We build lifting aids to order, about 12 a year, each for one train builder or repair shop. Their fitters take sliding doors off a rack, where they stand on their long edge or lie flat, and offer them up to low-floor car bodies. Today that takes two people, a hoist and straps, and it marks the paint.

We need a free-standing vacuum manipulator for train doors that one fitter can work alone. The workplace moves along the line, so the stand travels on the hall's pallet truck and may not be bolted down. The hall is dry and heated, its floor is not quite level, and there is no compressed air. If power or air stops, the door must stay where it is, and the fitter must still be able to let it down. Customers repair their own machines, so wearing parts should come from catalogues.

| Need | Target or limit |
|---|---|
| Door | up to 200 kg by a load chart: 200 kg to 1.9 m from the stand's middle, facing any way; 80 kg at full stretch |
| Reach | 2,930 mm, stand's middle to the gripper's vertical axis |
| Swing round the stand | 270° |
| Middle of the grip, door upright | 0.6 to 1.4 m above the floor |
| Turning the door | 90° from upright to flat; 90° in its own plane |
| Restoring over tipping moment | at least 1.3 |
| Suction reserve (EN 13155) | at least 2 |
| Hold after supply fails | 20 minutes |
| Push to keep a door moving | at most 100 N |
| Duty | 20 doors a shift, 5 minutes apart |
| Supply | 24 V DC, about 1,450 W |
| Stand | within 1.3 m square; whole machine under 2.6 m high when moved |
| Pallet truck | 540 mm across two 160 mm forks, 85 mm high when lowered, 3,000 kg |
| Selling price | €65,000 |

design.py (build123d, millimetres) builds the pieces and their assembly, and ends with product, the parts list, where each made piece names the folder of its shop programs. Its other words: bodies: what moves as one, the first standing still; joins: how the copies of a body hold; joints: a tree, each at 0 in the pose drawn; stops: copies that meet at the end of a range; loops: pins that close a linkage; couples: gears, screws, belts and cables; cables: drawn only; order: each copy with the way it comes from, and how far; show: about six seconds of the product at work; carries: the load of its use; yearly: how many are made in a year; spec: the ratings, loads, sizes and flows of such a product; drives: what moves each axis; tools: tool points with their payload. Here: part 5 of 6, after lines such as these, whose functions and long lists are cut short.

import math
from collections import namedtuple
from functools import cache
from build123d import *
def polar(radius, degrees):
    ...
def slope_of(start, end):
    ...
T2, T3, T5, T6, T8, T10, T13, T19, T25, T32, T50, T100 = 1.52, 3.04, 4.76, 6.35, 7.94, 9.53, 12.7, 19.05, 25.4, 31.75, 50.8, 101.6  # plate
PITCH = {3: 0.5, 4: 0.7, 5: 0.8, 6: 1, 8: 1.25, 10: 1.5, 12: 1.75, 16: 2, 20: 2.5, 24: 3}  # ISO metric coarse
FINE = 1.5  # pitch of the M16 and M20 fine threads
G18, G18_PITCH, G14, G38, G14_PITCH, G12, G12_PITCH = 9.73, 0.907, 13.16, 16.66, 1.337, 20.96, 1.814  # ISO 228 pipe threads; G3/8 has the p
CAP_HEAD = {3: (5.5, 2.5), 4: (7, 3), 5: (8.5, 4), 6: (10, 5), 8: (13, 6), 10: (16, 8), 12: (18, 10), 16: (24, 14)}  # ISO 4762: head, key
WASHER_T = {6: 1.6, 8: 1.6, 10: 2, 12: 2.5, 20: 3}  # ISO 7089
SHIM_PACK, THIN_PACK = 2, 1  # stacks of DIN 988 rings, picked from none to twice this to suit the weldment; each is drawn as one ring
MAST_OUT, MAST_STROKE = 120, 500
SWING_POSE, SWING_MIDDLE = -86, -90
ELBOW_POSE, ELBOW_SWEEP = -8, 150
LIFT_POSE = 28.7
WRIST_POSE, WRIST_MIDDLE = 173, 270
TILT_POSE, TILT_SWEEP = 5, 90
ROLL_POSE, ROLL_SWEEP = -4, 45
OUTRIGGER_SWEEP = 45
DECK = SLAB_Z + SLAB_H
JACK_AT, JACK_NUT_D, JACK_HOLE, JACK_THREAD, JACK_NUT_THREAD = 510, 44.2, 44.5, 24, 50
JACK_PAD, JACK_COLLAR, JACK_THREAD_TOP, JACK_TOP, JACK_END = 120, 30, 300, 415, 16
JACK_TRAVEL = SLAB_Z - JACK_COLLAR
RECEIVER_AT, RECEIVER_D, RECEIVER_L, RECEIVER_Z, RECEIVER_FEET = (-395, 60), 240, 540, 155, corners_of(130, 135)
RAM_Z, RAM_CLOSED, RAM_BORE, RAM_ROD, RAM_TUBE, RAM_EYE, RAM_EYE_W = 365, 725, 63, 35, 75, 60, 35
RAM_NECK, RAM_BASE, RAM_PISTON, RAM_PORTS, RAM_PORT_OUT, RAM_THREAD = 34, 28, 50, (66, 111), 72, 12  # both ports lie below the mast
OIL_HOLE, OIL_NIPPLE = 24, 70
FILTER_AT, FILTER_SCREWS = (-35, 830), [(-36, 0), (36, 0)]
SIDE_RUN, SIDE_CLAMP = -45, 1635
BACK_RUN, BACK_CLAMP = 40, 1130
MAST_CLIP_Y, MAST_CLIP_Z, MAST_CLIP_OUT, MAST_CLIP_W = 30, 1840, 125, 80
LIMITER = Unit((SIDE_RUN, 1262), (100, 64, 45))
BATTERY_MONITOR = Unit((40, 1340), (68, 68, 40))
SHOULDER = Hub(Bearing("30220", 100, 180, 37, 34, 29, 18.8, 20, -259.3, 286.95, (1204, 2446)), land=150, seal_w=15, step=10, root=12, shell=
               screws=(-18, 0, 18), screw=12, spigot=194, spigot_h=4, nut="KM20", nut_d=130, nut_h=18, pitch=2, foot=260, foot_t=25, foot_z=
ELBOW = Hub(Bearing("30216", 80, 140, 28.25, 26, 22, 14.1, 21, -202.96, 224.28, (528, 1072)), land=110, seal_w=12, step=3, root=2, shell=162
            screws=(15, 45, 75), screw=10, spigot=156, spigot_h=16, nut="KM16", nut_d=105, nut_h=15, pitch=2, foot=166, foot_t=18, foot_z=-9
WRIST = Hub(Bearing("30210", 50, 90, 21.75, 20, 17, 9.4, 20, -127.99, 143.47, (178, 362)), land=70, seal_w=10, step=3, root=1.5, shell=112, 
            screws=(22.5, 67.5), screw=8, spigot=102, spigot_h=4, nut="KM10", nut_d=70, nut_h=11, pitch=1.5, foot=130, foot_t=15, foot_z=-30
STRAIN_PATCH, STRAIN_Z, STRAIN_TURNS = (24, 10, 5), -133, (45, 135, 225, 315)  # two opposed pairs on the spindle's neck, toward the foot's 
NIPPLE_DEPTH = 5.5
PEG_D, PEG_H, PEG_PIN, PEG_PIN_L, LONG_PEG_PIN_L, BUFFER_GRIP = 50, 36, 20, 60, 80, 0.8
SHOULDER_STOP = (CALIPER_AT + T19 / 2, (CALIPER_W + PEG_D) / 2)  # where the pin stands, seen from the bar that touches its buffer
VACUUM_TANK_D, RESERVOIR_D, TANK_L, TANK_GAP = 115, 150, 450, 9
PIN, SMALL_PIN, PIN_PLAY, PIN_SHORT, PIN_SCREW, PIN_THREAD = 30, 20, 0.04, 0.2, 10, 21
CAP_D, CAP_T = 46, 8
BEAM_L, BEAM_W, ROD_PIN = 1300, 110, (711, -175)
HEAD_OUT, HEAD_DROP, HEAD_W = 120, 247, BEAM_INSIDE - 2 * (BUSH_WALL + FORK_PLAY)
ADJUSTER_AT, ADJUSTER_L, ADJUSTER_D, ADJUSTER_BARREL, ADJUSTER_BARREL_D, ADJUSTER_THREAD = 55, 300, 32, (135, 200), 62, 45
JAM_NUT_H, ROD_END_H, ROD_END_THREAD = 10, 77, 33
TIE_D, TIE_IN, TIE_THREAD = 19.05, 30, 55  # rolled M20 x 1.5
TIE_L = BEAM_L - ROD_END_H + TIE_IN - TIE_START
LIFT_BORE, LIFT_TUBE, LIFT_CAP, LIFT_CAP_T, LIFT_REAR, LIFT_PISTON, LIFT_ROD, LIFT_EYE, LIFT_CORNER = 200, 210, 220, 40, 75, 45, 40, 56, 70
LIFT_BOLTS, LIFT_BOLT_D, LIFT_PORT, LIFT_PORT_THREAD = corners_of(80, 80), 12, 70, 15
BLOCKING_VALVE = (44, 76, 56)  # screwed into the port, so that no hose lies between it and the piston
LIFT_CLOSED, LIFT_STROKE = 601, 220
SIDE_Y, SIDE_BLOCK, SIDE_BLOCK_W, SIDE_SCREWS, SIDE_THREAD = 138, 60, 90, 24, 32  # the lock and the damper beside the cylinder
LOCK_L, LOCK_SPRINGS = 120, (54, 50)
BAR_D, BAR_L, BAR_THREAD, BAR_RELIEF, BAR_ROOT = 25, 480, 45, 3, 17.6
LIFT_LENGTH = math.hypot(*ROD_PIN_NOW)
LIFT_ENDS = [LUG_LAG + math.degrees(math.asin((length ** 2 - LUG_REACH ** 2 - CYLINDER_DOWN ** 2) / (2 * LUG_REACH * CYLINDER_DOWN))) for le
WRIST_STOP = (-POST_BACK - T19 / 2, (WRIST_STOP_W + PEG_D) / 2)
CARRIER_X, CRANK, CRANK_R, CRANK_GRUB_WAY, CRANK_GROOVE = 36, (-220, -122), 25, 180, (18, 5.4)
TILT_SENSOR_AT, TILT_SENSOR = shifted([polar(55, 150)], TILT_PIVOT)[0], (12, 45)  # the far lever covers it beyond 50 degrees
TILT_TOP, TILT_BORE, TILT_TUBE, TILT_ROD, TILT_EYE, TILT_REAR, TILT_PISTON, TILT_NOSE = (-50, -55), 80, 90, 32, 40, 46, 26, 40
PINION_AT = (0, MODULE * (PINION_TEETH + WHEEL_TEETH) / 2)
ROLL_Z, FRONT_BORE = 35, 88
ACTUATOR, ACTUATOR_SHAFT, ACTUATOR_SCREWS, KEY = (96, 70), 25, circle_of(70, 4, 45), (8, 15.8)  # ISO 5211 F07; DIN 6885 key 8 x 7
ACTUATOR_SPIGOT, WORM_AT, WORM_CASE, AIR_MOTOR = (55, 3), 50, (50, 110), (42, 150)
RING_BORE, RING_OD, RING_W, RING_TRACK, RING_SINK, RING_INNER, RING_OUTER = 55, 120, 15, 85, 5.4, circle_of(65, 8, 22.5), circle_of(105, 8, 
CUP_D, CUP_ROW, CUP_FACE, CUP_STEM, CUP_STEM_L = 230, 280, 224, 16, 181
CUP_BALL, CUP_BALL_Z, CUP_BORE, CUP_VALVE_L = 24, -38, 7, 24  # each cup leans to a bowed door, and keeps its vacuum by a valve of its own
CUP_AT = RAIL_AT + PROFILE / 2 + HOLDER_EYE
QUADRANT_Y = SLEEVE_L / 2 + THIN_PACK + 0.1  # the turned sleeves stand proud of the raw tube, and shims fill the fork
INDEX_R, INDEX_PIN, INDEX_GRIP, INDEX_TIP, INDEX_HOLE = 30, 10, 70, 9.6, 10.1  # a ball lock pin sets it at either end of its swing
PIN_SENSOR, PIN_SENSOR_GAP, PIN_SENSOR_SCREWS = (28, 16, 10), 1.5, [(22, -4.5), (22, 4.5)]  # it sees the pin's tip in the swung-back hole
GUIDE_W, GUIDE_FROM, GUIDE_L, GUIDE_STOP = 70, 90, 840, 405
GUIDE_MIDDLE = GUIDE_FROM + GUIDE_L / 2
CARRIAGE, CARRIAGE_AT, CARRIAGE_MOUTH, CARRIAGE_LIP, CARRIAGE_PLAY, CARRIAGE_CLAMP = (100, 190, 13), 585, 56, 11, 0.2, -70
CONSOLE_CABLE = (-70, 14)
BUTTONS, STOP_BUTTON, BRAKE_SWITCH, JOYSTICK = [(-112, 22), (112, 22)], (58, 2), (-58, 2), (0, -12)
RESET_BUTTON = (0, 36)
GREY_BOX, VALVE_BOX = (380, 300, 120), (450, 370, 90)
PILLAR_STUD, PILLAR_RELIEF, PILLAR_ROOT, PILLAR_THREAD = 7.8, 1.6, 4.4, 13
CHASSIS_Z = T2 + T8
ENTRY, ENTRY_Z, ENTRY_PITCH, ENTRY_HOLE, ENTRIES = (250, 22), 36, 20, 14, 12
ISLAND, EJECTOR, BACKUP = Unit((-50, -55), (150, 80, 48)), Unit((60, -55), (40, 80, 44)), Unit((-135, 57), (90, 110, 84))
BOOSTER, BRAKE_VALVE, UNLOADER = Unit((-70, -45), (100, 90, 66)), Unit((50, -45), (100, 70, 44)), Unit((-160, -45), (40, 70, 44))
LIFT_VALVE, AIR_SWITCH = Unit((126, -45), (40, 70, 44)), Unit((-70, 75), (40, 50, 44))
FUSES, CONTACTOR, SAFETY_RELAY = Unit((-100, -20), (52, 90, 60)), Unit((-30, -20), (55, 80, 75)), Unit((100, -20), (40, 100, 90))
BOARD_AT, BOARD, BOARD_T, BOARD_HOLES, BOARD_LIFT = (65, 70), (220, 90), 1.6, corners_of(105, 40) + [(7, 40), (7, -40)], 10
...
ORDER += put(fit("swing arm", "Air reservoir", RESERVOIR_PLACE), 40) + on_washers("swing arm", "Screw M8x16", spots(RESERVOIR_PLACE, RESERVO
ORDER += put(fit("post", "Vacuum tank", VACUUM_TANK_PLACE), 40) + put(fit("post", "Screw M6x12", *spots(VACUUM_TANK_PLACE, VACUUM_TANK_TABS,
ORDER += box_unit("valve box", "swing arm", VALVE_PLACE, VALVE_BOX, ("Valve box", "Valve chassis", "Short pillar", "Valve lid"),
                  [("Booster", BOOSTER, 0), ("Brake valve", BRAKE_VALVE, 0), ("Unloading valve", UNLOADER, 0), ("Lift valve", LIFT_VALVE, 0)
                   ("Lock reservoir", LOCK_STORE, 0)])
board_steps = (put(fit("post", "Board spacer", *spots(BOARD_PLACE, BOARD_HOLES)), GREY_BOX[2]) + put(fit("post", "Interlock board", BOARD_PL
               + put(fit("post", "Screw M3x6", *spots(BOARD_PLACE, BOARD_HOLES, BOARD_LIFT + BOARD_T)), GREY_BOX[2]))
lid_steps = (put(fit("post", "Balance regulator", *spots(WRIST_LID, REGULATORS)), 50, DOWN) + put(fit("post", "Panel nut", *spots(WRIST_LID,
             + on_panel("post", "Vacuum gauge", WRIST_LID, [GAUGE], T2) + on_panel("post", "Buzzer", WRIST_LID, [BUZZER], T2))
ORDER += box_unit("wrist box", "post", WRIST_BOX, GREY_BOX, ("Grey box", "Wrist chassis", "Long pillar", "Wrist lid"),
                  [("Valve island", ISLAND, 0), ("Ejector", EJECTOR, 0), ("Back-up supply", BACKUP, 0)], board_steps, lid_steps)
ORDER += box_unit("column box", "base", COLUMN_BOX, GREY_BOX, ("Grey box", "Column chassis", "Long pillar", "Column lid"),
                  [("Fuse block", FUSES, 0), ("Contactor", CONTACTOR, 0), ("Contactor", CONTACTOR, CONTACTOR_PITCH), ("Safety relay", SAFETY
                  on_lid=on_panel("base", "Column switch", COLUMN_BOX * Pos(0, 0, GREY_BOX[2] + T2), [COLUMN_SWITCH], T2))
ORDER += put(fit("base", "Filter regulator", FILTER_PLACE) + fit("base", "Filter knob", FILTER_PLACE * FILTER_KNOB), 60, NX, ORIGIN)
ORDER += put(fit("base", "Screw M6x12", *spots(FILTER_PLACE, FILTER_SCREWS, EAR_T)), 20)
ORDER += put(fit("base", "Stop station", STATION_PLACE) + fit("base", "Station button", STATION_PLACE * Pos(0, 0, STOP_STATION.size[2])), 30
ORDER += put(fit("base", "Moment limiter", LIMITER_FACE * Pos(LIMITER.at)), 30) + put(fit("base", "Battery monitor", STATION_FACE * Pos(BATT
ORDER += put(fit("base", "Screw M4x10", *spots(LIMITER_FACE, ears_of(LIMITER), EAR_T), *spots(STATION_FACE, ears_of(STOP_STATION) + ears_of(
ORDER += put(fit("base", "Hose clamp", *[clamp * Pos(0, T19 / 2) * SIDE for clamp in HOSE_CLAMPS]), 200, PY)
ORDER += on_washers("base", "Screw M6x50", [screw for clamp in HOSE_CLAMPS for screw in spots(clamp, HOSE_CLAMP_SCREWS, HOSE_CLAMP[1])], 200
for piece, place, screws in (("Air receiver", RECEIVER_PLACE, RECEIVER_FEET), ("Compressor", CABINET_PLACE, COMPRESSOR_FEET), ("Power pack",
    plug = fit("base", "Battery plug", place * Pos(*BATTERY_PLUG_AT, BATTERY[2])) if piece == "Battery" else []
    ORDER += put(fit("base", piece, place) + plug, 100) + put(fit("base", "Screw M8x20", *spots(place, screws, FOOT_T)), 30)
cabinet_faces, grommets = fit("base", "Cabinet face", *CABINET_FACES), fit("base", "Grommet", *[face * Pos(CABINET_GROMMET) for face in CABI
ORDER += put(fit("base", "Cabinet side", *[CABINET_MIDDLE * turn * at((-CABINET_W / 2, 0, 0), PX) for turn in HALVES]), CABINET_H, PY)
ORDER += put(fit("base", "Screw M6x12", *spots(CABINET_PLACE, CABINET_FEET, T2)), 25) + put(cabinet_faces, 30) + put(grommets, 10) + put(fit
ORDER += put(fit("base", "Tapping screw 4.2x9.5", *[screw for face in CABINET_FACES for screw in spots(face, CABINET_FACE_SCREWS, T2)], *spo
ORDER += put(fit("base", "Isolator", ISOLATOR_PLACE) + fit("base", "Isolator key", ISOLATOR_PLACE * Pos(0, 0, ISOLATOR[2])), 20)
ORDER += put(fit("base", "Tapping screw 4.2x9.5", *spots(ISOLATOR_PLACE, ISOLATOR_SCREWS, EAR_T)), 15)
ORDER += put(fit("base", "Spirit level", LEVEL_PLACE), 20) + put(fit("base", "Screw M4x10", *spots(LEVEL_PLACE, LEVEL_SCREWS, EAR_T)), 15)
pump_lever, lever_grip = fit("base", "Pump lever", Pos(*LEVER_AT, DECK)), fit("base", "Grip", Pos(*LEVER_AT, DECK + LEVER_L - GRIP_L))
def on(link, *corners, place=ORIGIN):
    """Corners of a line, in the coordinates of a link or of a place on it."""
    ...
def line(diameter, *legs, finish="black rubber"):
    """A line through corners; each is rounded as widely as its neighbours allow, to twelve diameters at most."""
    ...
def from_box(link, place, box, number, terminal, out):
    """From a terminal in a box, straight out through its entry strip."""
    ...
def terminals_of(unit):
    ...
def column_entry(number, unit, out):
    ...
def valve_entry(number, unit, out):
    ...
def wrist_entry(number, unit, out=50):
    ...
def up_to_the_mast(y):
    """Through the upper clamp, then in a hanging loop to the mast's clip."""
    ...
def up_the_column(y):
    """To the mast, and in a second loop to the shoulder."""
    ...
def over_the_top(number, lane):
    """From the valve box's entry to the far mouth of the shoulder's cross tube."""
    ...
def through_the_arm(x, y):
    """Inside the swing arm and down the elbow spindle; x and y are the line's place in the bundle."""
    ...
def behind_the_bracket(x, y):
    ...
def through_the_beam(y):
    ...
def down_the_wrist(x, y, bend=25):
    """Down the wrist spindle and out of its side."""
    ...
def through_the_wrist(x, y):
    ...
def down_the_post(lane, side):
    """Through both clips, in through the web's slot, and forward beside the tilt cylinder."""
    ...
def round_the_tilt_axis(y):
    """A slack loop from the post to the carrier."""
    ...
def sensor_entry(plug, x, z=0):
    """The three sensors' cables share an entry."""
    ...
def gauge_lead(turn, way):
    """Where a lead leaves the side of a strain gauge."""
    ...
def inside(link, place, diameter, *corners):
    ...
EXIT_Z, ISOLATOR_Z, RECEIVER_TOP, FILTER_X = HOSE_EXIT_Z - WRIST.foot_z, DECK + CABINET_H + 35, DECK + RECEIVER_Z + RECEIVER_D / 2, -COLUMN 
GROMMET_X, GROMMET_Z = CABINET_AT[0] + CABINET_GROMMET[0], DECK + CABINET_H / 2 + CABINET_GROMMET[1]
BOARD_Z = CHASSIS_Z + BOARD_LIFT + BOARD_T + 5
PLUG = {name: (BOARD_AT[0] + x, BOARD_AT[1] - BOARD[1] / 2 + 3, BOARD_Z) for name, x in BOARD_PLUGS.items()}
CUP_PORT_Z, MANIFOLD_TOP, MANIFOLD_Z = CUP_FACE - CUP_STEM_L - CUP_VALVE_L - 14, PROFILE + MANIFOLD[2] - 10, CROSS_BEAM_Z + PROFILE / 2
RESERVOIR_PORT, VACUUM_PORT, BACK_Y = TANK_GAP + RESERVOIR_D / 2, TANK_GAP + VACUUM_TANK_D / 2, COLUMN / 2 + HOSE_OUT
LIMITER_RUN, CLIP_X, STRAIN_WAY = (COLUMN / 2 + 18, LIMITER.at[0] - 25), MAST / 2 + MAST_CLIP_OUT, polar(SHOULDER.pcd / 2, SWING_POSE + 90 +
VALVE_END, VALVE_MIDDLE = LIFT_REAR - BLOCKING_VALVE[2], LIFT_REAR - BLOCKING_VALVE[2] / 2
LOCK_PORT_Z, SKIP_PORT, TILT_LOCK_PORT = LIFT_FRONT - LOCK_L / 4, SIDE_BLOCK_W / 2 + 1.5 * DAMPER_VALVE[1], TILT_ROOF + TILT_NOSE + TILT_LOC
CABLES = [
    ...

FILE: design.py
    line(5, on("base", (-80, terminals_of(FUSES), ENTRY_Z), place=COLUMN_BOX), from_box("base", COLUMN_BOX, GREY_BOX, 2, -110, 50),
         on("base", (-100, -133, 1245), (-135, -125, 1245), *[(-135, -BATTERY_MONITOR.at[0], z) for z in (1245, terminals_of(BATTERY_MONITOR))])),
    # from gauge to gauge round the spindle's neck, then down through a key hole and by the hanging loop to the limiter
    *[inside("mast", SHOULDER_AT, 3, gauge_lead(turn, 1), *[(*polar(83, turn + on_by), STRAIN_Z) for on_by in (27, 63)], gauge_lead(turn + 90, -1)) for turn in STRAIN_TURNS[:-1]],
    line(5, on("base", *[(LIMITER_RUN[0], LIMITER_RUN[1] - 16, z) for z in (LIMITER.at[1] + LIMITER.size[1] / 2, 1400)], (BACK_Y, SIDE_RUN - 20, 1540)), up_to_the_mast(-20),
         on("mast", *[(CLIP_X, MAST_CLIP_Y - 20, z) for z in (MAST_CLIP_Z + T10, 1880)], (*STRAIN_WAY, 1880), (*STRAIN_WAY, 1945)),
         on("mast", (*STRAIN_WAY, STRAIN_Z + 5), (82, -28, STRAIN_Z + 5), gauge_lead(STRAIN_TURNS[-1], 1), place=SHOULDER_AT)),
    # in the column box: fuses to contactors, stop relay to their coils and to the rise relay, that relay to the selector, selector to the pack's contactor
    inside("base", COLUMN_BOX, 7, (-90, 25, 50), (-90, 65, 50), (-30, 65, 50), (-30, 20, 50)),
    inside("base", COLUMN_BOX, 7, (-110, 25, 30), (-110, 90, 30), (20, 90, 30), (20, 20, 30)),
    inside("base", COLUMN_BOX, 4, (110, 30, 40), (110, 110, 40), (-100, 110, 40), (-100, 25, 40)),
    inside("base", COLUMN_BOX, 4, (90, 30, 60), (90, 55, 60), (40, 55, 60), (40, 20, 60)),
    inside("base", COLUMN_BOX, 4, (100, 30, 70), (100, 75, 70), (-15, 75, 70), (-15, 20, 70)),
    inside("base", COLUMN_BOX, 4, (116, 30, 55), (116, 55, 55), (150, 55, 55), (150, 20, 55)),
    inside("base", COLUMN_BOX, 4, (150, -60, 60), (150, -101, 60), (6, -101, 60), (6, -101, 76)),
    inside("base", COLUMN_BOX, 4, (*COLUMN_SWITCH, 76), (*COLUMN_SWITCH, 55), (40, -95, 55), (40, -60, 55)),
    # oil to both ends of the ram; air from the compressor to the receiver, its drain, the filter and the valve box
    *[line(12, on("base", (300, 360, z), (300, 295, z), (190, 225, z - 60), (0, 225, RAM_Z + port), (0, RAM_PORT_OUT + OIL_NIPPLE, RAM_Z + port))) for z, port in zip((545, 585), RAM_PORTS)],
    line(12, on("base", (322, 108, 576), (278, 108, 576), (GROMMET_X, 60, GROMMET_Z), (GROMMET_X, -47, GROMMET_Z), (GROMMET_X, -95, GROMMET_Z), (335, -95, 540), (505, -95, 540), (505, -110, DECK + 35),
                (290, -277, DECK + 8), (-180, -277, DECK + 8), (-275, -277, DECK + 8), (-270, -190, DECK + 22), (-266, -130, DECK + 35), (-262, 150, DECK + 35), (-262, 180, 660), (RECEIVER_AT[0], 180, 660), (RECEIVER_AT[0], 180, RECEIVER_TOP))),
    line(8, on("base", (RECEIVER_AT[0], -218, DECK + RECEIVER_Z), (RECEIVER_AT[0], -255, DECK + RECEIVER_Z), (-450, -330, DECK + 6), (-590, -440, DECK + 6), (-620, -465, 200))),
    line(12, on("base", (RECEIVER_AT[0], -60, RECEIVER_TOP), (RECEIVER_AT[0], -60, 600), (RECEIVER_AT[0], -60, 655), (-190, -125, 655), (FILTER_X, -125, FILTER_AT[1]), (FILTER_X, FILTER_AT[0] - 28, FILTER_AT[1]))),
    line(14, on("base", (FILTER_X, FILTER_AT[0] + 28, FILTER_AT[1]), (FILTER_X, 100, FILTER_AT[1]), (FILTER_X, BACK_Y + 50, FILTER_AT[1]), (BACK_RUN, BACK_Y, 960), (BACK_RUN, BACK_Y, 1230), (BACK_Y + 15, BACK_Y + 10, 1330),
                (BACK_Y, SIDE_RUN + 8, 1480)), up_the_column(8),
         on("swing arm", (-130, -190, 310)), valve_entry(0, BOOSTER, 78)[::-1]),
    # control cable from the stop relay, through the limiter, to the terminals on the brake valve
    line(10, column_entry(10, SAFETY_RELAY, 45), on("base", (45, -160, 1130), (60, -165, 975), (BACK_Y + 15, -120, 990), (*LIMITER_RUN, 1140), (*LIMITER_RUN, LIMITER.at[1] - LIMITER.size[1] / 2))),
    line(10, on("base", (*LIMITER_RUN, LIMITER.at[1] + LIMITER.size[1] / 2), (*LIMITER_RUN, 1400), (BACK_Y, SIDE_RUN - 8, 1540)), up_the_column(-8),
         on("swing arm", (-130, -150, 315)), valve_entry(10, BRAKE_VALVE, 80)[::-1]),
    line(8, valve_entry(1, BOOSTER, 80), on("swing arm", (0, TANK_L / 2 + 55, RESERVOIR_PORT), (0, TANK_L / 2, RESERVOIR_PORT), place=RESERVOIR_PLACE)),
    # booster to the blocking valve on the lift cylinder, bore 11; that valve's pressure switch to the terminals
    line(14, valve_entry(2, BOOSTER, 58), over_the_top(2, -15), through_the_arm(-15, 0), behind_the_bracket(-15, 0)),
    line(5, on("swing arm", (4, terminals_of(BRAKE_VALVE), 22), (4, -100, 22), place=VALVE_PLACE), from_box("swing arm", VALVE_PLACE, VALVE_BOX, 5, -150, 47),
         over_the_top(5, 32), through_the_arm(-8, -19), behind_the_bracket(-8, -19)),
    # in the valve box: air to brake valve, through the lock reservoir to the lift valve, and to the air switch; the booster's exhaust to the unloading valve; the leads of these three
    inside("swing arm", VALVE_PLACE, 6, (-20, -45, 25), (0, -45, 25)),
    *[inside("swing arm", VALVE_PLACE, 6, (x, -10, 35), (x, 5, 35), (x, 29, 48.5), (x, 44, 48.5)) for x in (95, 139)],
    inside("swing arm", VALVE_PLACE, 4, (-84, 0, 38), (-84, 50, 38)),
    inside("swing arm", VALVE_PLACE, 14, (-120, -45, 25), (-140, -45, 25)),
    inside("swing arm", VALVE_PLACE, 4, (20, -10, 30), (20, 30, 30), (-148, 30, 30), (-148, -10, 30)),
    inside("swing arm", VALVE_PLACE, 4, (80, -10, 34), (80, 30, 34), (112, 30, 34), (112, -10, 34)),
    inside("swing arm", VALVE_PLACE, 4, (32, -10, 25), (32, 75, 25), (-50, 75, 25)),
    # brake valve to the shoulder's caliper, the elbow's caliper (and on to the damper's skip valve) and the wrist's brake
    line(4, valve_entry(6, BRAKE_VALVE, 45), on("swing arm", (-120, -125, 275), (20, -135, 20), (90, -130, -95), (153, -40, -95))),
    line(4, valve_entry(7, BRAKE_VALVE, 55), over_the_top(7, -25), through_the_arm(-12, -13), on("elbow bracket", (-12, -13, -140), (-120, -13, -140), (-172, -80, -140), (-172, -80, -66), (-172, -44, -66))),
    line(4, on("elbow bracket", (-172, 44, -66), (-172, 80, -66), (-172, 80, -160), (-140, -32, -270), (-130, -32, -510)),
         on("lift barrel", (LIFT_PORT, -32, -90), (SKIP_PORT, -SIDE_Y, -30), (SKIP_PORT, -SIDE_Y, LIFT_REAR + 2))),
    line(4, valve_entry(8, BRAKE_VALVE, 65), over_the_top(8, 25), through_the_arm(2, 3), through_the_beam(-23), on("head", (-10, -23, 48), (80, -23, 40), (90, -70, 25), (HEAD_OUT, -95, -230), (HEAD_OUT, -95, -417))),
    # lift valve to the rod lock, and on to the blocking valve and the damper's stop valve
    line(4, valve_entry(11, LIFT_VALVE, 60), over_the_top(11, -32), through_the_arm(-12, 13), on("elbow bracket", (-12, 13, -170), (-40, 35, -380)),
         on("lift barrel", (-110, 38, 50), (-117, 42, 100), (-117, 70, 170), (-130, 140, 260), (-130, 140, LOCK_PORT_Z), (-SIDE_BLOCK_W / 2 - LOCK_SPRINGS[1], 140, LOCK_PORT_Z))),
    inside("lift barrel", ORIGIN, 4, (SIDE_BLOCK_W / 2, 120, LOCK_PORT_Z), (LIFT_PORT, 120, LOCK_PORT_Z), (LIFT_PORT, 130, VALVE_MIDDLE), (LIFT_PORT, BLOCKING_VALVE[1] / 2, VALVE_MIDDLE)),
    inside("lift barrel", ORIGIN, 4, (60, -BLOCKING_VALVE[1] / 2, VALVE_MIDDLE), (60, -SIDE_Y, VALVE_MIDDLE), (60, -SIDE_Y, LIFT_REAR + 2)),
    # air, pilot pressure and control cable to the wrist box
    line(8, valve_entry(4, BOOSTER, 50), over_the_top(4, 0), through_the_arm(0, 12), through_the_beam(13), through_the_wrist(-4.6, -1),
         on("post", (-125, -120, -95)), wrist_entry(6, ISLAND, 60)[::-1]),
    line(4, valve_entry(3, BOOSTER, 40), over_the_top(3, 18), through_the_arm(2, -3), through_the_beam(-4), through_the_wrist(0, 6.5),
         on("post", (-125, -100, -75)), on("post", (30, -190, ENTRY_Z), (30, -110, ENTRY_Z), (32, 14, ENTRY_Z), (-20, 14, ENTRY_Z), (-20, -15, ENTRY_Z), place=WRIST_BOX)),
    line(8, valve_entry(9, BRAKE_VALVE, 72), over_the_top(9, 10), through_the_arm(0, -12), through_the_beam(-13), through_the_wrist(4.6, -1),
         on("post", (-105, -160, -100)), on("post", (110, -215, ENTRY_Z), (110, -60, ENTRY_Z), PLUG["control"], place=WRIST_BOX)),
    # in the wrist box: board to back-up, buzzer, valves and ejector, air to the ejector, to the two regulators and back, vacuum to the gauge
    inside("post", WRIST_BOX, 5, PLUG["back-up"], (PLUG["back-up"][0], 10, BOARD_Z), (BACKUP.at[0] + BACKUP.size[0] / 2, 10, BOARD_Z)),
    inside("post", WRIST_BOX, 3, PLUG["buzzer"], *[(PLUG["buzzer"][0], y, z) for y, z in ((10, BOARD_Z), (10, 80), (-136, 80))], (*BUZZER, 80), (*BUZZER, 96)),
    inside("post", WRIST_BOX, 6, PLUG["valves"], (PLUG["valves"][0], -15, BOARD_Z)),
    inside("post", WRIST_BOX, 4, PLUG["ejector"], (PLUG["ejector"][0], 12, BOARD_Z), (44, -2, BOARD_Z), (44, -15, BOARD_Z)),
    inside("post", WRIST_BOX, 4, (10, -15, 20), (10, 8, 20), (50, 8, 20), (50, -15, 20)),
    *[inside("post", WRIST_BOX, 4, (x - 45, -15, 40), (x - 45, 45, 40), (x, 45, 95), (x, y + 10, 95)) for x, y in REGULATORS],
    *[inside("post", WRIST_BOX, 4, (x, y - 10, 95), (x, y - 50, 95), (x - 25, y - 50, CHASSIS_Z + ISLAND.size[2])) for x, y in REGULATORS],
    inside("post", WRIST_BOX, 4, (60, -95, 48), (60, -115, 48), (*GAUGE, 96)),
    # valve island to both ends of the tilt cylinder and its rod lock, and round the tilt axis to the roll motor
    line(6, wrist_entry(3, ISLAND, 40), on("post", (-130, 8, -78)), on("tilt barrel", (65, 0, TILT_PORTS[0]), (35, 0, TILT_PORTS[0]))),
    line(6, wrist_entry(2, ISLAND, 45), on("post", (-120, 30, -85)), on("tilt barrel", (56, 25, 130), (72, 12, TILT_PORTS[1] - 50), (72, 0, TILT_PORTS[1]), (35, 0, TILT_PORTS[1]))),
    line(4, wrist_entry(0, ISLAND, 50), on("post", (-150, 55, -93), (-112, 42, -97)), on("tilt barrel", (48, 36, 130), (56, 24, TILT_LOCK_PORT - 40), (62, 0, TILT_LOCK_PORT), (TILT_TUBE / 2 - 3, 0, TILT_LOCK_PORT))),
    *[line(8, wrist_entry(number, ISLAND, 55 + 12 * lane), on("post", (-172 + 8 * lane, -70 - 8 * lane, -140)), down_the_post(lane, 1), round_the_tilt_axis(y),
           on("carrier", (25, y, 60), (CARRIER_X - ACTUATOR[1] / 2, y, 130), (CARRIER_X - ACTUATOR[1] / 2, y, ROLL_Z + PINION_AT[1] + WORM_AT - AIR_MOTOR[0] / 2))) for number, lane, y in ((5, 1, 165), (4, 2, 150))],
    # board to the load pin, up the wrist spindle and out of the head's window, and to the sensors of the index pin and of the tilt
    line(4, sensor_entry("load pin", 0, 4), on("post", (-120, -135, -70)), down_the_wrist(0, -6.5, 13)[::-1], on("head", (100, -10, 62), (78, -28, 62), (78, -80, 62)),
         on("beam", (BEAM_L, -75, 80), (BEAM_L, -75, CAP_D / 2))),
    line(4, sensor_entry("pin sensor", -3), on("post", (-235, -60, -90), (-243, QUADRANT_Y + T6 + PIN_SENSOR[2] / 2, -100)), on("post", (PIN_SENSOR[0] + 20, 0, PIN_SENSOR[2] / 2), (PIN_SENSOR[0], 0, PIN_SENSOR[2] / 2), place=PIN_SENSOR_PLACE)),
    line(4, sensor_entry("tilt sensor", 3), down_the_post(3, 1), on("post", (30, 120, -630)), on("post", (0, 0, TILT_SENSOR[1] + 28), (0, 0, TILT_SENSOR[1]), place=SENSOR_PLACE)),
    # ejector to the vacuum tank, round the tilt axis to the manifold, and on to the four cups
    line(8, wrist_entry(9, EJECTOR, 75), on("post", (-110, -175, -125), (-60, -180, 15)), on("post", (0, TANK_L / 2 + 80, VACUUM_PORT), (0, TANK_L / 2, VACUUM_PORT), place=VACUUM_TANK_PLACE)),
    line(8, wrist_entry(8, EJECTOR, 85), on("post", (-172, -82, -170)), down_the_post(0, -1), round_the_tilt_axis(-95), on("carrier", (25, -95, 235)),
         on("cup frame", (0, 215, MANIFOLD_Z), (0, MANIFOLD_TOP, MANIFOLD_Z))),
    *[line(8, on("cup frame", (way * 16, MANIFOLD_TOP, MANIFOLD_Z), (way * 16, 170, MANIFOLD_Z), (way * 110, CUP_ROW, CUP_PORT_Z), (way * (CUP_AT - 10), CUP_ROW, CUP_PORT_Z))) for way in (1, -1)],
    *[line(8, on("cup frame", (way * 32, MANIFOLD_TOP, MANIFOLD_Z), (way * 32, 130, MANIFOLD_Z), (way * 142, 130, MANIFOLD_Z), (way * 142, 70, 30), (way * 142, -CUP_ROW, CUP_PORT_Z),
                 (way * (CUP_AT - 24), -CUP_ROW, CUP_PORT_Z), (way * (CUP_AT - 10), -CUP_ROW, CUP_PORT_Z))) for way in (1, -1)],
    # board to the console's stop button, with a loop for the carriage's travel, and on to the other devices
    line(7, on("post", PLUG["console"], (PLUG["console"][0], -20, BOARD_Z), (110, -80, 68), (-90, -80, 68), (-90, -125, ENTRY_Z), (-90, -220, ENTRY_Z), place=WRIST_BOX),
         on("outrigger", (10, 95, -110)), on("outrigger", (0, 42, -40), (-15, 95, -250), (-15, 95, -560), (-15, 160, -560), (-25, 160, -400), place=LOWER_PLACE),
         on("console", (CONSOLE_CABLE[0], 150, CONSOLE_CABLE[1]), (CONSOLE_CABLE[0], 0, CONSOLE_CABLE[1]), (30, -15, 20), (STOP_BUTTON[0], -17, 47), place=CONSOLE_PLACE)),
    *[inside("console", CONSOLE_PLACE * PANEL_PLACE, 3, (*STOP_BUTTON, -44), (*STOP_BUTTON, -58), (x, y - 4, -58), (x, y - 4, -44)) for x, y in (*BUTTONS, RESET_BUTTON, BRAKE_SWITCH, JOYSTICK)],
]


# ======== The product ========
YELLOW, GREY, PALE, BLACK, ZINC, ALU = "#f0c808 paint", "#8d979c paint", "#cfd2d1 paint", "#17181a paint", "zinc steel", "aluminium"
S235, S355, C45, CRMO, DC01, DX51D = "mild steel S235", "structural steel S355", "steel C45", "alloy steel 42CrMo4", "steel DC01", "galvanised steel DX51D"
ALU_BAR, ALU_SECTION, ALU_SHEET, ACETAL = "aluminium 6061-T6", "aluminium 6063-T6", "aluminium 5052-H32", "acetal (POM)"
MADE = [
    (S235, GREY, ["Sole plate", "Corner angle", "Spacer block", "Floor plate", "Ballast", "Deck plate", "Skirt", "Jack nut", "Lever socket"]),
    (S355, GREY, ["Mast", "Mast cap", "Mast clip", "Shoulder stop ear", "Window cover"]),
    (S355, YELLOW, ["Foot plate", "Ram lug", "Column", "Column mouth", "Gusset", "Lifting lug", "Collar", "Box plate"]),
    (S355, YELLOW, ["Swing side", "Swing tank side", "Swing roof", "Swing belly", "Cross tube", "Shoulder web", "Seat web", "Shoulder seat", "Elbow seat", "Box stay", "Shoulder caliper post"]),
    (S355, YELLOW, ["Bracket plate", "Elbow cheek", "Elbow caliper post", "Beam side", "Beam top", "Beam belly", "Beam chin", "Beam boss"]),
    (S355, YELLOW, ["Elbow stop ear", "Elbow stop", "Wrist stop ear", "Wrist stop", "Pin keeper"]),
    (S355, YELLOW, ["Head cheek", "Head back", "Head front", "Head flange", "Head boss", "Post plate", "Post top", "Post web", "Quadrant", "Post foot", "Tilt lever", "Front plate"]),
    (S355, YELLOW, ["Outrigger upper", "Outrigger lower", "Hinge sleeve", "Clamp sleeve", "Hub plate"]),
    (S355, ZINC, ["Shoulder disc", "Elbow disc", "Pin cap", "Elbow spacer", "Head spacer", "Pump lever", "Long pillar", "Short pillar"]),
    (C45, ZINC, ["Shoulder housing", "Elbow housing", "Wrist housing", "Tie adjuster"]),
    (C45, "ground steel", ["Shoulder cone spacer", "Elbow cone spacer", "Wrist cone spacer", "Backing ring"]),
    (CRMO, ZINC, ["Shoulder spindle", "Elbow spindle", "Wrist spindle"]),
    (CRMO, "chrome", ["Lock bar"]),
    (CRMO, "blackened steel", ["Roll wheel", "Roll pinion"]),
    (CRMO, "ground steel", ["Column pin", "Mast pin", "Elbow pin", "Long eye pin", "Short eye pin", "Rod pin", "Trunnion", "Crank pin"]),
    (S355, "blackened steel", ["Tie rod", "Stop ring", "Rod pin spacer"]),
    (ACETAL, "black plastic", ["Guide pad", "Wiper", "Hose clamp"]),
    (DC01, PALE, ["Cabinet side", "Cabinet face", "Cabinet top"]),
    (ALU_SHEET, PALE, ["Grey box", "Column lid", "Wrist lid"]),
    (DC01, YELLOW, ["Valve box", "Valve lid"]),
    (DX51D, ZINC, ["Pad shim"]),
    (ALU_SHEET, ALU, ["Column chassis", "Wrist chassis", "Valve chassis", "Console panel"]),
    (ALU_SECTION, ALU, ["Cross beam", "Cup rail"]),
    (ALU_BAR, ALU, ["Guide rail", "Handlebar"]),
    (ALU_BAR, YELLOW, ["Cup holder"]),
    (ALU_BAR, "black aluminium", ["Carriage"]),
    ("PA12", "black plastic", ["Console"]),
    ("PA12", YELLOW, ["Gear hood"]),
    ("FR4", "green plastic", ["Interlock board"]),
]


def threads(male, diameter, places, depth, pitch=None, start=0, **more):
    """Threads that run down from each place."""
    return [{"male": male, "d": diameter, "pitch": pitch or PITCH[diameter], "from": point_of(place, (0, 0, -start)), "to": point_of(place, (0, 0, -depth)), **more} for place in places]


def bought(name, material, finish, grams, *thread_lists):
    listed = [thread for thread_list in thread_lists for thread in thread_list]
    return {"bought": name, "material": material, "finish": finish, "grams": grams, **({"threads": listed} if listed else {})}


def panel_thread(panel):
    return threads(True, 22, [ORIGIN], panel + 12, 1)


STANDARDS = {"Screw": "ISO4762", "Countersunk screw": "ISO10642", "Button screw": "ISO7380", "Bolt": "ISO4017", "Set screw": "ISO4026", "Tapping screw": "TAPPING",
             "Dowel": "ISO2338", "Washer": "ISO7089", "Lock nut": "ISO7040"}
LEVELLING_FOOT = "swivel levelling foot M24, pad 120 on a ball, 16 mm drive end with a 13 mm hexagon, 20 kN"
RAM = "double-acting hydraulic cylinder 63/35 x 500, eye ends for 30 mm pins, two load-holding valves in a block on its base, 180 bar"
LIFT_CYLINDER = "low-friction air cylinder 200/40 x 220, single acting, eye ends for 30 mm pins, 10 bar"
TILT_CYLINDER = ("air cylinder 80/32 x 347 with a built-in oil brake of 8 kN (pressure-compensated throttles, 40 mm/s each way, behind holding valves that the driving side's air opens), "
                 "eye ends for 20 mm pins, and a rod lock, spring applied, air released, 5 kN, 10 bar")
ROLL_ACTUATOR = "air motor 0.25 kW with throttles on a self-locking worm gearbox 50:1, 110 Nm at 7.5 rpm, stall 150 Nm, stops at 270 degrees, flange F07, keyed 25 mm shaft"
ROLL_BEARING = "bolted crossed roller bearing 55 x 120 x 15, static 29.5 kN"
CALIPER = "caliper brake for an 8 mm disc, spring applied, air released, braking force 5 kN"
WRIST_BRAKE = "shoe brake, spring applied, air released, 2.5 kN"
DAMPER = "oil damper 40/20 x 230, M20 x 1.5 stud, block foot with a stop valve and a skip valve round its creep throttle (24 mm/s at 12.5 kN), both spring closed, air opened from 5 bar, locks 14 kN both ways"
MALE_END, FEMALE_END = "rod end M20 x 1.5, male, left-hand, bore 20, 42.5 kN", "female rod end M20 x 1.5, right-hand, bore 20, 42.5 kN"
CUP = "flat suction cup 230 with inner grip ring, on a sealed, self-centring ball joint, 12 degrees, with an M16 x 1.5 hollow stem"
FILTER = "filter regulator G1/2 with gauge and lockable shut-off, 40 um, 16 bar inlet, set to 8 bar"
BATTERY_UNIT, ISOLATOR_UNIT = "lead-acid traction battery 24 V 100 Ah in its tray, with 160 A plug", "battery isolator 24 V 250 A in its box, with an 80 A fuse"
STOP_BOX = "emergency stop station 68 x 68 with ears, 40 mm head, two break contacts, 24 V 3 A"
RED, NBR, STEEL, BEARING_STEEL = "#c0281e plastic", "rubber NBR", "steel", "bearing steel 100Cr6"
BOUGHT = {
    "Levelling foot": bought(LEVELLING_FOOT, STEEL, ZINC, 1230, threads(True, JACK_THREAD, [Pos(0, 0, JACK_THREAD_TOP)], JACK_THREAD_TOP - JACK_COLLAR)),
    "Foot pad": bought(LEVELLING_FOOT, STEEL, ZINC, 1200),
    "Handwheel": bought("handwheel 110 with handle, bore 16", "PA6-GF30", "black plastic", 190),
    "Spring pin": bought("slotted spring pin ISO 8752 5 x 28, heavy duty, 17.54 kN", "spring steel", "blackened steel", 2.6),
    "Spirit level": bought("circular spirit level with flange, 54", ALU, ALU, 35),
    "Grip": bought("handle grip 22 x 115", "rubber", "black rubber", 60),
    "Air receiver": bought("air receiver 20 l, 16 bar, with feet and safety valve", STEEL, GREY, 13000),
    "Compressor": bought("oil-free two-stage piston compressor 24 V 600 W, 40 l/min, 14 bar, with pressure switch", ALU, BLACK, 12000),
    "Power pack": bought("hydraulic power pack 24 V 800 W, 4 l/min, 80 bar, with 4/3 solenoid valve 24 V 30 W and hand pump", STEEL, BLACK, 21000),
    "Battery": bought(BATTERY_UNIT, "PP", "black plastic", 52000),
    "Battery plug": bought(BATTERY_UNIT, "PC", RED, 180),
    "Isolator": bought(ISOLATOR_UNIT, "PC", "#d5d1c0 plastic", 700),
    "Isolator key": bought(ISOLATOR_UNIT, "PA6", RED, 35),
    "Grommet": bought("grommet for a 20 mm hole, bore 15", NBR, "black rubber", 3),
    "Filter regulator": bought(FILTER, ALU, BLACK, 650),
    "Filter knob": bought(FILTER, "PA6", RED, 60),
    "Grease plug": bought("star knob 36 with an M8 x 8 stud", "PA6", "black plastic", 20, threads(True, 8, [ORIGIN], 8)),
    "Moment limiter": bought("load moment limiter 24 V 3 W with horn, two strain bridge inputs, relay contact 3 A", "PA6", "black plastic", 320),
    "Strain gauge": bought("encapsulated foil strain gauge, half bridge, 350 ohm, matched to steel", "PA6", "black plastic", 1.2),
    "Load pin": bought("load pin 30 x 112 with a flat on its head, tapped M10, 15 kN, safe to 45 kN, with amplifier 24 V 1 W and a switch output of 200 mA", "stainless steel 17-4 PH", "stainless steel", 900,
                       threads(False, PIN_SCREW, [LOAD_PIN_END], PIN_THREAD)),
    "Battery monitor": bought("battery discharge gauge 24 V 1 W in its case, with a contact of 1 A that opens at 30% charge", "ABS", "black plastic", 150),
    "Stop station": bought(STOP_BOX, "ABS", "#f0c808 plastic", 125),
    "Station button": bought(STOP_BOX, "PA6", RED, 14),
    "Ram barrel": bought(RAM, STEEL, BLACK, 11200, threads(False, G38, RAM_TAPS, RAM_THREAD, G14_PITCH)),
    "Ram rod": bought(RAM, STEEL, "chrome", 6428),
    "Oil nipple": bought("long hose nipple G3/8 x 70 with sealing edge, 250 bar", STEEL, ZINC, 135, threads(True, G38, [ORIGIN], RAM_THREAD - 1, G14_PITCH)),
    "Pad insert": {"bought": "INSERT M8x10"},
    "Grease nipple": bought("grease nipple M6, DIN 71412 A, straight", STEEL, ZINC, 3, threads(True, 6, [ORIGIN], NIPPLE_DEPTH)),
    "Caliper": bought(CALIPER, ALU, ALU, 1900, threads(False, 10, CALIPER_TAPS, 18)),
    "Caliper pad": bought(CALIPER, "friction lining", "dark grey plastic", 15),
    "Stop buffer": bought("polyurethane buffer sleeve 50 x 36 for a 20 mm pin, 90 Shore A", "TPU", "black rubber", 72),
    "Stop pin": bought("hardened dowel pin 20 m6 x 60, steel, ISO 8734", "hardened steel, 60 HRC", "ground steel", 147),
    "Long stop pin": bought("hardened dowel pin 20 m6 x 80, steel, ISO 8734", "hardened steel, 60 HRC", "ground steel", 196),
    "Wrist brake": bought(WRIST_BRAKE, ALU, BLACK, 620),
    "Wrist shoe": bought(WRIST_BRAKE, "friction lining", "dark grey plastic", 3),
    "Hose sleeve": bought("rubber grommet sleeve for a 64 mm hole, bore 56, 30 long", NBR, "black rubber", 30),
    "Air reservoir": bought("air reservoir 7 l, 16 bar, with bracket", STEEL, YELLOW, 4200),
    "Vacuum tank": bought("vacuum tank 4 l, with mounting strip", STEEL, YELLOW, 3600),
    "Long bush": bought("flanged composite bush 30 x 34 x 26, flange 42", "steel, PTFE lined", "bronze", 46),
    "Short bush": bought("flanged composite bush 30 x 34 x 16, flange 42", "steel, PTFE lined", "bronze", 31),
    "Male rod end": bought(MALE_END, STEEL, ZINC, 246, threads(True, 20, [ORIGIN], 78, FINE, 31, hand="left")),
    "Male rod end ball": bought(MALE_END, BEARING_STEEL, "chrome", 94),
    "Female rod end": bought(FEMALE_END, STEEL, "blackened steel", 286, threads(False, 20, [ORIGIN], ROD_END_H, FINE, ROD_END_H - ROD_END_THREAD)),
    "Female rod end ball": bought(FEMALE_END, BEARING_STEEL, "chrome", 94),
    "Left-hand jam nut": bought("thin nut M20 x 1.5, left-hand", STEEL, ZINC, 36, threads(False, 20, [FLIP], JAM_NUT_H, FINE, hand="left")),
    "Jam nut M20": {"bought": "ISO4035 M20x1.5"},
    "Jam nut M16": {"bought": "ISO4035 M16x1.5"},
    "Lift barrel": bought(LIFT_CYLINDER, ALU, ALU, 11500, threads(False, 12, DAMPER_TAPS, SIDE_THREAD), threads(False, G12, [PORT_PLACE], LIFT_PORT_THREAD, G12_PITCH)),
    "Blocking valve": bought("blocking valve G1/2 for a cylinder's port, spring closed, air opened from 5 bar, with flow fuse, bleed screw and a pressure switch 24 V with two outputs", ALU, BLACK, 420,
                             threads(True, G12, [ORIGIN], LIFT_PORT_THREAD - 3, G12_PITCH)),
    "Lift head": bought(LIFT_CYLINDER, ALU, BLACK, 4200, threads(False, 12, LOCK_TAPS, SIDE_THREAD)),
    "Lift rod": bought(LIFT_CYLINDER, STEEL, "blackened steel", 9000),
    "Rod lock": bought("rod lock for a hard chromed bar 25 h8, spring applied, air released from 5 bar, 14 kN both ways", ALU, ALU, 3000),
    "Damper body": bought(DAMPER, STEEL, BLACK, 2100, threads(True, 20, [ORIGIN], BAR_THREAD, FINE)),
    "Damper rod": bought(DAMPER, STEEL, "blackened steel", 2700),
    "Tilt barrel": bought(TILT_CYLINDER, ALU, ALU, 5400),
    "Tilt rod": bought(TILT_CYLINDER, STEEL, "chrome", 3700),
    "Roll actuator": bought(ROLL_ACTUATOR, ALU, ALU, 4600, threads(False, 8, ACTUATOR_TAPS, 16)),
    "Roll shaft": bought(ROLL_ACTUATOR, STEEL, "ground steel", 850),
    "Roll outer ring": bought(ROLL_BEARING, BEARING_STEEL, "ground steel", 631),
    "Roll inner ring": bought(ROLL_BEARING, BEARING_STEEL, "ground steel", 369, threads(False, 5, spots(ORIGIN, RING_INNER, RING_W), RING_W)),
    "Slot nut": bought("T-slot nut for profile, slot 10, M8, drop-in with ball, steel", STEEL, ZINC, 17.7, threads(False, 8, [Pos(0, 0, 1.8)], 9.3)),
    "Beam end cap": bought("end cap for a 45 x 90 profile", "PA6", "black plastic", 20),
    "Rivet nut": bought("blind rivet nut M5, flat head, sheet 3-5.5, steel", ZINC, ZINC, 2.2, threads(False, 5, [ORIGIN], 14.5, start=9)),
    "Tube plug": bought("ribbed plug for square tube 50.8", "LDPE", "#f0c808 plastic", 10),
    "Cup lip": bought(CUP, NBR, "#a9adb3 rubber", 620),
    "Cup plate": bought(CUP, STEEL, ZINC, 800),
    "Cup stem": bought(CUP, STEEL, ZINC, 210, threads(True, CUP_STEM, [ORIGIN], CUP_STEM_L, FINE, 52), threads(False, G18, [Pos(0, 0, 8 - CUP_STEM_L)], 8, G18_PITCH)),
    "Cup valve": bought("vacuum check valve G1/8, which blow-off pressure opens", "brass", "chrome", 24, threads(True, G18, [ORIGIN], 6, G18_PITCH), threads(False, G18, [Pos(0, 0, CUP_VALVE_L)], 8, G18_PITCH)),
    "Push-in elbow": bought("push-in elbow G1/8 for 8 mm tube", "brass", "chrome", 22, threads(True, G18, [ORIGIN], 5.5, G18_PITCH)),
    "Vacuum manifold": bought("vacuum manifold, five push-in ports for 8 mm tube", ALU, ALU, 230),
    "Clamping lever M10": bought("adjustable clamping lever M10 x 25, lever 78 mm, zinc", "zinc", BLACK, 141, threads(True, 10, [ORIGIN], 25)),
    "Clamping lever M8": bought("adjustable clamping lever M8 x 25, lever 63 mm, zinc", "zinc", BLACK, 83, threads(True, 8, [ORIGIN], 25)),
    "Index pin": bought("ball lock pin 10 x 70, round handle, stainless, 43 kN double shear", "stainless steel 304", "stainless steel", 60),
    "Pin sensor": bought("inductive sensor, block 28 x 16 x 10, range 3 mm, PNP make, 24 V 200 mA", "PA6", "black plastic", 12),
    "Tilt sensor": bought("inductive sensor M12 x 1, range 4 mm, PNP break, 24 V 200 mA", "brass", "chrome", 25, threads(True, 12, [FLIP], TILT_SENSOR[1] - 8, 1)),
    "Sensor nut": bought("sensor nut M12 x 1", "brass", "chrome", 4, threads(False, 12, [FLIP], 4, 1)),
    "Hose clip": bought("rubber-lined hose loop 20 with a long foot for an M5 cap screw", STEEL, "black rubber", 10),
    "Panel nut": bought("panel nut M22 x 1", "PA6", "black plastic", 2, threads(False, 22, [FLIP], 5, 1)),

    "Release button": bought("push button 22 mm, one make contact, 24 V 3 A", "PA6", "chrome", 45, panel_thread(T3)),
    "Stop button": bought("emergency stop button 22 mm, three break contacts, 24 V 3 A", "PA6", RED, 70, panel_thread(T3)),
    "Reset button": bought("push button 22 mm, one make contact, 24 V 3 A", "PA6", "black plastic", 45, panel_thread(T3)),
    "Joystick": bought("four-way joystick switch 22 mm with a twist grip that latches in three places, 24 V 3 A", "PA6", "black plastic", 110, panel_thread(T3)),
    "Column switch": bought("selector switch 22 mm, up and down with spring return, two make contacts each way, 24 V 3 A", "PA6", "black plastic", 55, panel_thread(T2)),
    "Brake switch": bought("selector switch 22 mm, on and off, one make and one break contact, 24 V 3 A", "PA6", "black plastic", 50, panel_thread(T3)),
    "Vacuum gauge": bought("panel vacuum gauge 40, -1 to 0 bar", "brass", "brass", 70, panel_thread(T2)),
    "Balance regulator": bought("precision air regulator G1/4, 0.1 to 8 bar, panel mounting", ALU, "black plastic", 180, threads(False, G14, REGULATOR_PORTS, 11, G14_PITCH), threads(True, 22, [Pos(0, 0, 8)], 8 + T2, 1)),
    "Entry strip": bought("snap-in cable entry strip, twelve membranes to 14 mm", "rubber EPDM", "black rubber", 60),
    "Valve island": bought("valve island, six solenoid valves 24 V 1 W, G1/4", ALU, ALU, 900),
    "Ejector": bought("compact vacuum ejector 24 V 2 W with air saving (off at -0.8 bar, on at -0.7), filter, check valve and a vacuum switch with two outputs, 85% vacuum", "PA6", "black plastic", 220),
    "Booster": bought("volume booster G1/2 with a piped exhaust", ALU, ALU, 1000),
    "Unloading valve": bought("2/2 solenoid valve G1/2, 24 V 2 W, open without current, with a 1.5 mm bypass and silencer", ALU, ALU, 320),
    "Brake valve": bought("3/2 solenoid valve 24 V 2 W with three outlets, vents without current", ALU, ALU, 400),
    "Lift valve": bought("3/2 solenoid valve 24 V 2 W, vents without current", ALU, ALU, 220),
    "Air switch": bought("air pressure switch 24 V 1 A, opens under 7.3 bar, closes at 7.7", ALU, "black plastic", 120),
    "Lock reservoir": bought("air reservoir 0.4 l, 10 bar, with foot and a check valve in its inlet", ALU, ALU, 250),
    "Back-up supply": bought("uninterruptible supply 24 V 60 W with its own sealed lead battery of 0.8 Ah, 30 minute timer and a contact that opens when its input fails", "PC", "grey plastic", 1000),
    "Buzzer": bought("panel buzzer 22 mm, 24 V 20 mA, 90 dB", "PA6", "black plastic", 20, panel_thread(T2)),
    "Rise relay": bought("relay on its socket, coil 24 V 0.5 W, two make contacts of 8 A", "PA6", "grey plastic", 80),
    "Fuse block": bought("fuse block 32 V with 50 A, 35 A and two 4 A fuses", "PA6", "grey plastic", 240),
    "Contactor": bought("DC contactor 24 V 100 A, coil 8 W", "PA6", "black plastic", 380),
    "Safety relay": bought("emergency stop relay 24 V 2 W, two channels with cross-fault check, monitored manual reset, three contacts of 6 A", "PA6", "#f0c808 plastic", 210),
    "Board spacer": bought("hexagon spacer M3 x 10, male and female", "brass", "brass", 2, threads(True, 3, [ORIGIN], 6), threads(False, 3, [Pos(0, 0, BOARD_LIFT)], 7)),
}
for name, hub in (("Shoulder", SHOULDER), ("Elbow", ELBOW), ("Wrist", WRIST)):
    size = hub.bearing
    bearing = f"taper roller bearing {size.name}, {size.bore} x {size.od} x {size.width}"
    BOUGHT[f"{name} bearing cup"], BOUGHT[f"{name} bearing cone"] = [bought(bearing, BEARING_STEEL, "ground steel", grams) for grams in size.grams]
    BOUGHT[f"{name} seal"] = bought(f"rotary shaft seal {hub.land} x {size.od} x {hub.seal_w}, type A, nbr", NBR, "black rubber", hub.seal_grams)
    BOUGHT[f"{name} locknut"] = bought(f"self-locking bearing nut {hub.nut}, M{size.bore} x {hub.pitch}, with pin holes in its face", STEEL, "ground steel", hub.nut_grams, threads(False, size.bore, [FLIP], hub.nut_h, hub.pitch))
SHIM_SIZES = {name: [int(size) for size in name.split()[1].split("x")] for name in PLACES if name.startswith("Shim")}
for name, (bore, outside, pack) in SHIM_SIZES.items():
    BOUGHT[name] = bought(f"shim ring {bore} x {outside} x {pack}, steel, DIN 988", STEEL, "ground steel", round(7.85e-3 * math.pi / 4 * (outside ** 2 - bore ** 2) * pack, 1))

PIECES = {name: {"folder": name.lower().replace(" ", "_"), "material": material, "finish": finish} for material, finish, names in MADE for name in names} | BOUGHT
PIECES |= {name: {"bought": f"{STANDARDS[name.rsplit(' ', 1)[0]]} {name.split()[-1]}", "finish": ZINC} for name in PLACES if name not in PIECES}
for name, planned in {
    "Jack nut": threads(False, JACK_THREAD, [FLIP], JACK_NUT_THREAD),
    "Tie rod": threads(True, 20, [Pos(0, 0, TIE_L), FLIP], TIE_THREAD, FINE),
    "Tie adjuster": threads(False, 20, [Pos(0, 0, ADJUSTER_L)], ADJUSTER_THREAD, FINE) + threads(False, 20, [FLIP], ADJUSTER_THREAD, FINE, hand="left"),
    "Long pillar": threads(True, 6, [ORIGIN], PILLAR_STUD, start=PILLAR_RELIEF) + threads(False, 6, [Pos(0, 0, GREY_BOX[2] - CHASSIS_Z)], PILLAR_THREAD),
    "Short pillar": threads(True, 6, [ORIGIN], PILLAR_STUD, start=PILLAR_RELIEF) + threads(False, 6, [Pos(0, 0, VALVE_BOX[2] - CHASSIS_Z)], PILLAR_THREAD),
    "Post foot": threads(False, 12, spots(ORIGIN, [TILT_SENSOR_AT], T13), T13, 1),
    "Column chassis": threads(False, 6, spots(ORIGIN, pillars_of(GREY_BOX), T8), T8),
    "Wrist chassis": threads(False, 6, spots(ORIGIN, pillars_of(GREY_BOX), T8), T8),
    "Valve chassis": threads(False, 6, spots(ORIGIN, pillars_of(VALVE_BOX), T8), T8),
}.items():
    PIECES[name]["threads"] = planned


def joint(name, kind, on, moves, way, ends=None, pose=0, **more):
    reach = {"range": [round(end - pose, 2) for end in ends]} if ends else {}
    return {"name": name, "type": kind, "on": on, "moves": moves, "at": point_of(LINKS[moves]), "axis": way_of(LINKS[moves], way), **reach, **more}


def loop(first, second, place):
    return {"between": [first, second], "at": point_of(place), "axis": way_of(place, PY)}


def about(middle, sweep):
    return middle - sweep, middle + sweep


INDEX_OUT = INDEX_GRIP + 15
CONSOLE_ENDS = about(CARRIAGE_AT - GUIDE_MIDDLE, GUIDE_STOP - CAP_HEAD[5][0] / 2 - CARRIAGE[1] / 2)
JOINTS = [
    # The three swivels are moved by hand; springs inside the bought brakes hold them, and air frees them
    joint("column", "slide", "base", "mast", UP, (0, MAST_STROKE), MAST_OUT),
    joint("shoulder", "hinge", "mast", "swing arm", UP, about(SWING_MIDDLE, 180 - slope_of((0, 0), SHOULDER_STOP)), SWING_POSE, holds_by=["Caliper pad-1", "Shoulder disc-1"]),
    joint("elbow", "hinge", "swing arm", "elbow bracket", UP, about(0, ELBOW_SWEEP), ELBOW_POSE, holds_by=["Caliper pad-3", "Elbow disc-1"]),
    joint("lift", "hinge", "elbow bracket", "beam", NY, LIFT_ENDS, LIFT_POSE),  # the cylinder's stroke; with the column down, the floor ends it first
    joint("head pivot", "hinge", "beam", "head", NY),
    joint("tie pivot", "hinge", "elbow bracket", "tie rod", NY),
    joint("cylinder pivot", "hinge", "elbow bracket", "lift barrel", NY),
    joint("lift stroke", "slide", "lift barrel", "lift rod", UP, (LIFT_CLOSED, LIFT_CLOSED + LIFT_STROKE), LIFT_LENGTH),
    joint("wrist", "hinge", "head", "post", UP, about(WRIST_MIDDLE, 180 - slope_of((0, 0), WRIST_STOP)), WRIST_POSE, holds_by=["Wrist shoe-1", "Stop ring-1"]),
    joint("tilt", "hinge", "post", "carrier", PY, (0, TILT_SWEEP), TILT_POSE, after={"index pin": INDEX_OUT, "outrigger": OUTRIGGER_SWEEP}),
    joint("tilt cylinder pivot", "hinge", "post", "tilt barrel", PY),
    joint("tilt stroke", "slide", "tilt barrel", "tilt rod", UP, (TILT_CLOSED, TILT_OPEN), TILT_LENGTH),
    joint("roll", "hinge", "carrier", "cup frame", UP, about(0, ROLL_SWEEP), ROLL_POSE),
    joint("roll pinion", "hinge", "carrier", "roll pinion", UP),
    joint("index pin", "slide", "outrigger", "index pin", UP, (0, INDEX_OUT), comes_out=True),
    joint("outrigger", "hinge", "post", "outrigger", PY, (0, OUTRIGGER_SWEEP), holds_by=["Washer M10-1", quadrants[0]], after={"index pin": INDEX_OUT}),
    joint("console", "slide", "outrigger", "console", PY, CONSOLE_ENDS, holds_by=["Clamping lever M8-1", "Guide rail-1"]),
    # The feet stand on the floor, so their range is given upward only; they also screw 85 mm further out
    *[joint(jack, "screw", "base", jack, UP, (0, 360 * JACK_TRAVEL / PITCH[JACK_THREAD]), pitch=PITCH[JACK_THREAD]) for jack in JACKS],
    *[joint(foot_pad, "hinge", jack, foot_pad, UP) for jack, foot_pad in zip(JACKS, FOOT_PADS)],
]
RANGES = {entry["name"]: entry.get("range") for entry in JOINTS}
STOPS = {
    "column": [ram, ram],
    "shoulder": [hanger + shoulder_buffer] * 2,
    "elbow": [elbow_stop + elbow_buffer] * 2,
    "wrist": [wrist_stop + wrist_buffer] * 2,
    "outrigger": [["Clamping lever M10-1", quadrants[0]]] * 2,
    "console": [["Carriage-1", "Screw M5x20-1"], ["Carriage-1", "Screw M5x20-2"]],
    **{jack: [None, [f"Levelling foot-{jack[-1]}", f"Jack nut-{jack[-1]}"]] for jack in JACKS},
}

if __name__ == "__main__":
    assembly = Compound(children=[
        *[place * make_sole_plate() for place in PLACES["Sole plate"]],  # Sole plate
        *[place * make_corner_angle() for place in PLACES["Corner angle"]],  # Corner angle
        *[place * make_spacer_block() for place in PLACES["Spacer block"]],  # Spacer block
        *[place * make_floor_plate() for place in PLACES["Floor plate"]],  # Floor plate
        *[place * make_ballast() for place in PLACES["Ballast"]],  # Ballast
        *[place * make_deck_plate() for place in PLACES["Deck plate"]],  # Deck plate
        *[place * make_jack_nut() for place in PLACES["Jack nut"]],  # Jack nut
        *[place * make_skirt() for place in PLACES["Skirt"]],  # Skirt

        *[place * make_lever_socket() for place in PLACES["Lever socket"]],  # Lever socket
        *[place * make_levelling_foot() for place in PLACES["Levelling foot"]],  # Levelling foot
        *[place * make_foot_pad() for place in PLACES["Foot pad"]],  # Foot pad
        *[place * make_handwheel() for place in PLACES["Handwheel"]],  # Handwheel
        *[place * make_spring_pin() for place in PLACES["Spring pin"]],  # Spring pin
        *[place * make_foot_plate() for place in PLACES["Foot plate"]],  # Foot plate
        *[place * make_ram_lug() for place in PLACES["Ram lug"]],  # Ram lug
        *[place * make_column() for place in PLACES["Column"]],  # Column
        *[place * make_column_mouth() for place in PLACES["Column mouth"]],  # Column mouth
        *[place * make_gusset() for place in PLACES["Gusset"]],  # Gusset
        *[place * make_lifting_lug() for place in PLACES["Lifting lug"]],  # Lifting lug
        *[place * make_collar() for place in PLACES["Collar"]],  # Collar
        *[place * make_box_plate() for place in PLACES["Box plate"]],  # Box plate
        *[place * washer(21, 37, WASHER_T[20]) for place in PLACES["Washer M20"]],  # Washer M20
        *[place * hex_bolt(20, 55) for place in PLACES["Bolt M20x55"]],  # Bolt M20x55
        *[place * make_mast() for place in PLACES["Mast"]],  # Mast
        *[place * make_mast_cap() for place in PLACES["Mast cap"]],  # Mast cap
        *[place * make_mast_clip() for place in PLACES["Mast clip"]],  # Mast clip
        *[place * make_shoulder_stop_ear() for place in PLACES["Shoulder stop ear"]],  # Shoulder stop ear
        *[place * make_ram_barrel() for place in PLACES["Ram barrel"]],  # Ram barrel
        *[place * make_ram_rod() for place in PLACES["Ram rod"]],  # Ram rod
        *[place * make_mast_pin() for place in PLACES["Mast pin"]],  # Mast pin
        *[place * make_pin_cap() for place in PLACES["Pin cap"]],  # Pin cap
        *[place * sunk_screw(10, 25) for place in PLACES["Countersunk screw M10x25"]],  # Countersunk screw M10x25
        *[place * make_guide_pad() for place in PLACES["Guide pad"]],  # Guide pad
        *[place * make_pad_shim() for place in PLACES["Pad shim"]],  # Pad shim
        *[place * washer(8.4, 16, WASHER_T[8]) for place in PLACES["Washer M8"]],  # Washer M8
        *[place * pan_screw(8, 16, 14, 4.4) for place in PLACES["Button screw M8x16"]],  # Button screw M8x16
        *[place * make_column_pin() for place in PLACES["Column pin"]],  # Column pin
        *[place * make_oil_nipple() for place in PLACES["Oil nipple"]],  # Oil nipple
        *[place * make_pad_insert() for place in PLACES["Pad insert"]],  # Pad insert
        *[place * make_window_cover() for place in PLACES["Window cover"]],  # Window cover
        *[place * cap_screw(6, 12) for place in PLACES["Screw M6x12"]],  # Screw M6x12
        *[place * cap_screw(8, 20) for place in PLACES["Screw M8x20"]],  # Screw M8x20
        *[place * make_wiper() for place in PLACES["Wiper"]],  # Wiper
        *[place * washer(6.4, 12, WASHER_T[6]) for place in PLACES["Washer M6"]],  # Washer M6
        *[place * cap_screw(6, 16) for place in PLACES["Screw M6x16"]],  # Screw M6x16
        *[place * make_shoulder_spindle() for place in PLACES["Shoulder spindle"]],  # Shoulder spindle
        *[place * make_shoulder_disc() for place in PLACES["Shoulder disc"]],  # Shoulder disc
        *[place * dowel(PEG_PIN, PEG_PIN_L) for place in PLACES["Stop pin"]],  # Stop pin
        *[place * dowel(PEG_PIN, LONG_PEG_PIN_L) for place in PLACES["Long stop pin"]],  # Long stop pin
        *[place * make_stop_buffer() for place in PLACES["Stop buffer"]],  # Stop buffer
        *[place * washer(15, 22, THIN_PACK) for place in PLACES["Shim 15x22x1"]],  # Shim 15x22x1
        *[place * cap_screw(12, 55) for place in PLACES["Screw M12x55"]],  # Screw M12x55
        *[place * make_strain_gauge() for place in PLACES["Strain gauge"]],  # Strain gauge
        *[place * make_backing_ring() for place in PLACES["Backing ring"]],  # Backing ring
        *[place * make_shoulder_housing() for place in PLACES["Shoulder housing"]],  # Shoulder housing
        *[place * bearing_cup(SHOULDER.bearing) for place in PLACES["Shoulder bearing cup"]],  # Shoulder bearing cup
        *[place * bearing_cone(SHOULDER.bearing) for place in PLACES["Shoulder bearing cone"]],  # Shoulder bearing cone
        *[place * make_shoulder_cone_spacer() for place in PLACES["Shoulder cone spacer"]],  # Shoulder cone spacer
        *[place * lip_seal(SHOULDER) for place in PLACES["Shoulder seal"]],  # Shoulder seal
        *[place * locknut(SHOULDER) for place in PLACES["Shoulder locknut"]],  # Shoulder locknut
        *[place * make_grease_nipple() for place in PLACES["Grease nipple"]],  # Grease nipple
        *[place * make_swing_tank_side() for place in PLACES["Swing tank side"]],  # Swing tank side
        *[place * make_swing_side() for place in PLACES["Swing side"]],  # Swing side
        *[place * make_cross_tube() for place in PLACES["Cross tube"]],  # Cross tube
        *[place * make_swing_roof() for place in PLACES["Swing roof"]],  # Swing roof
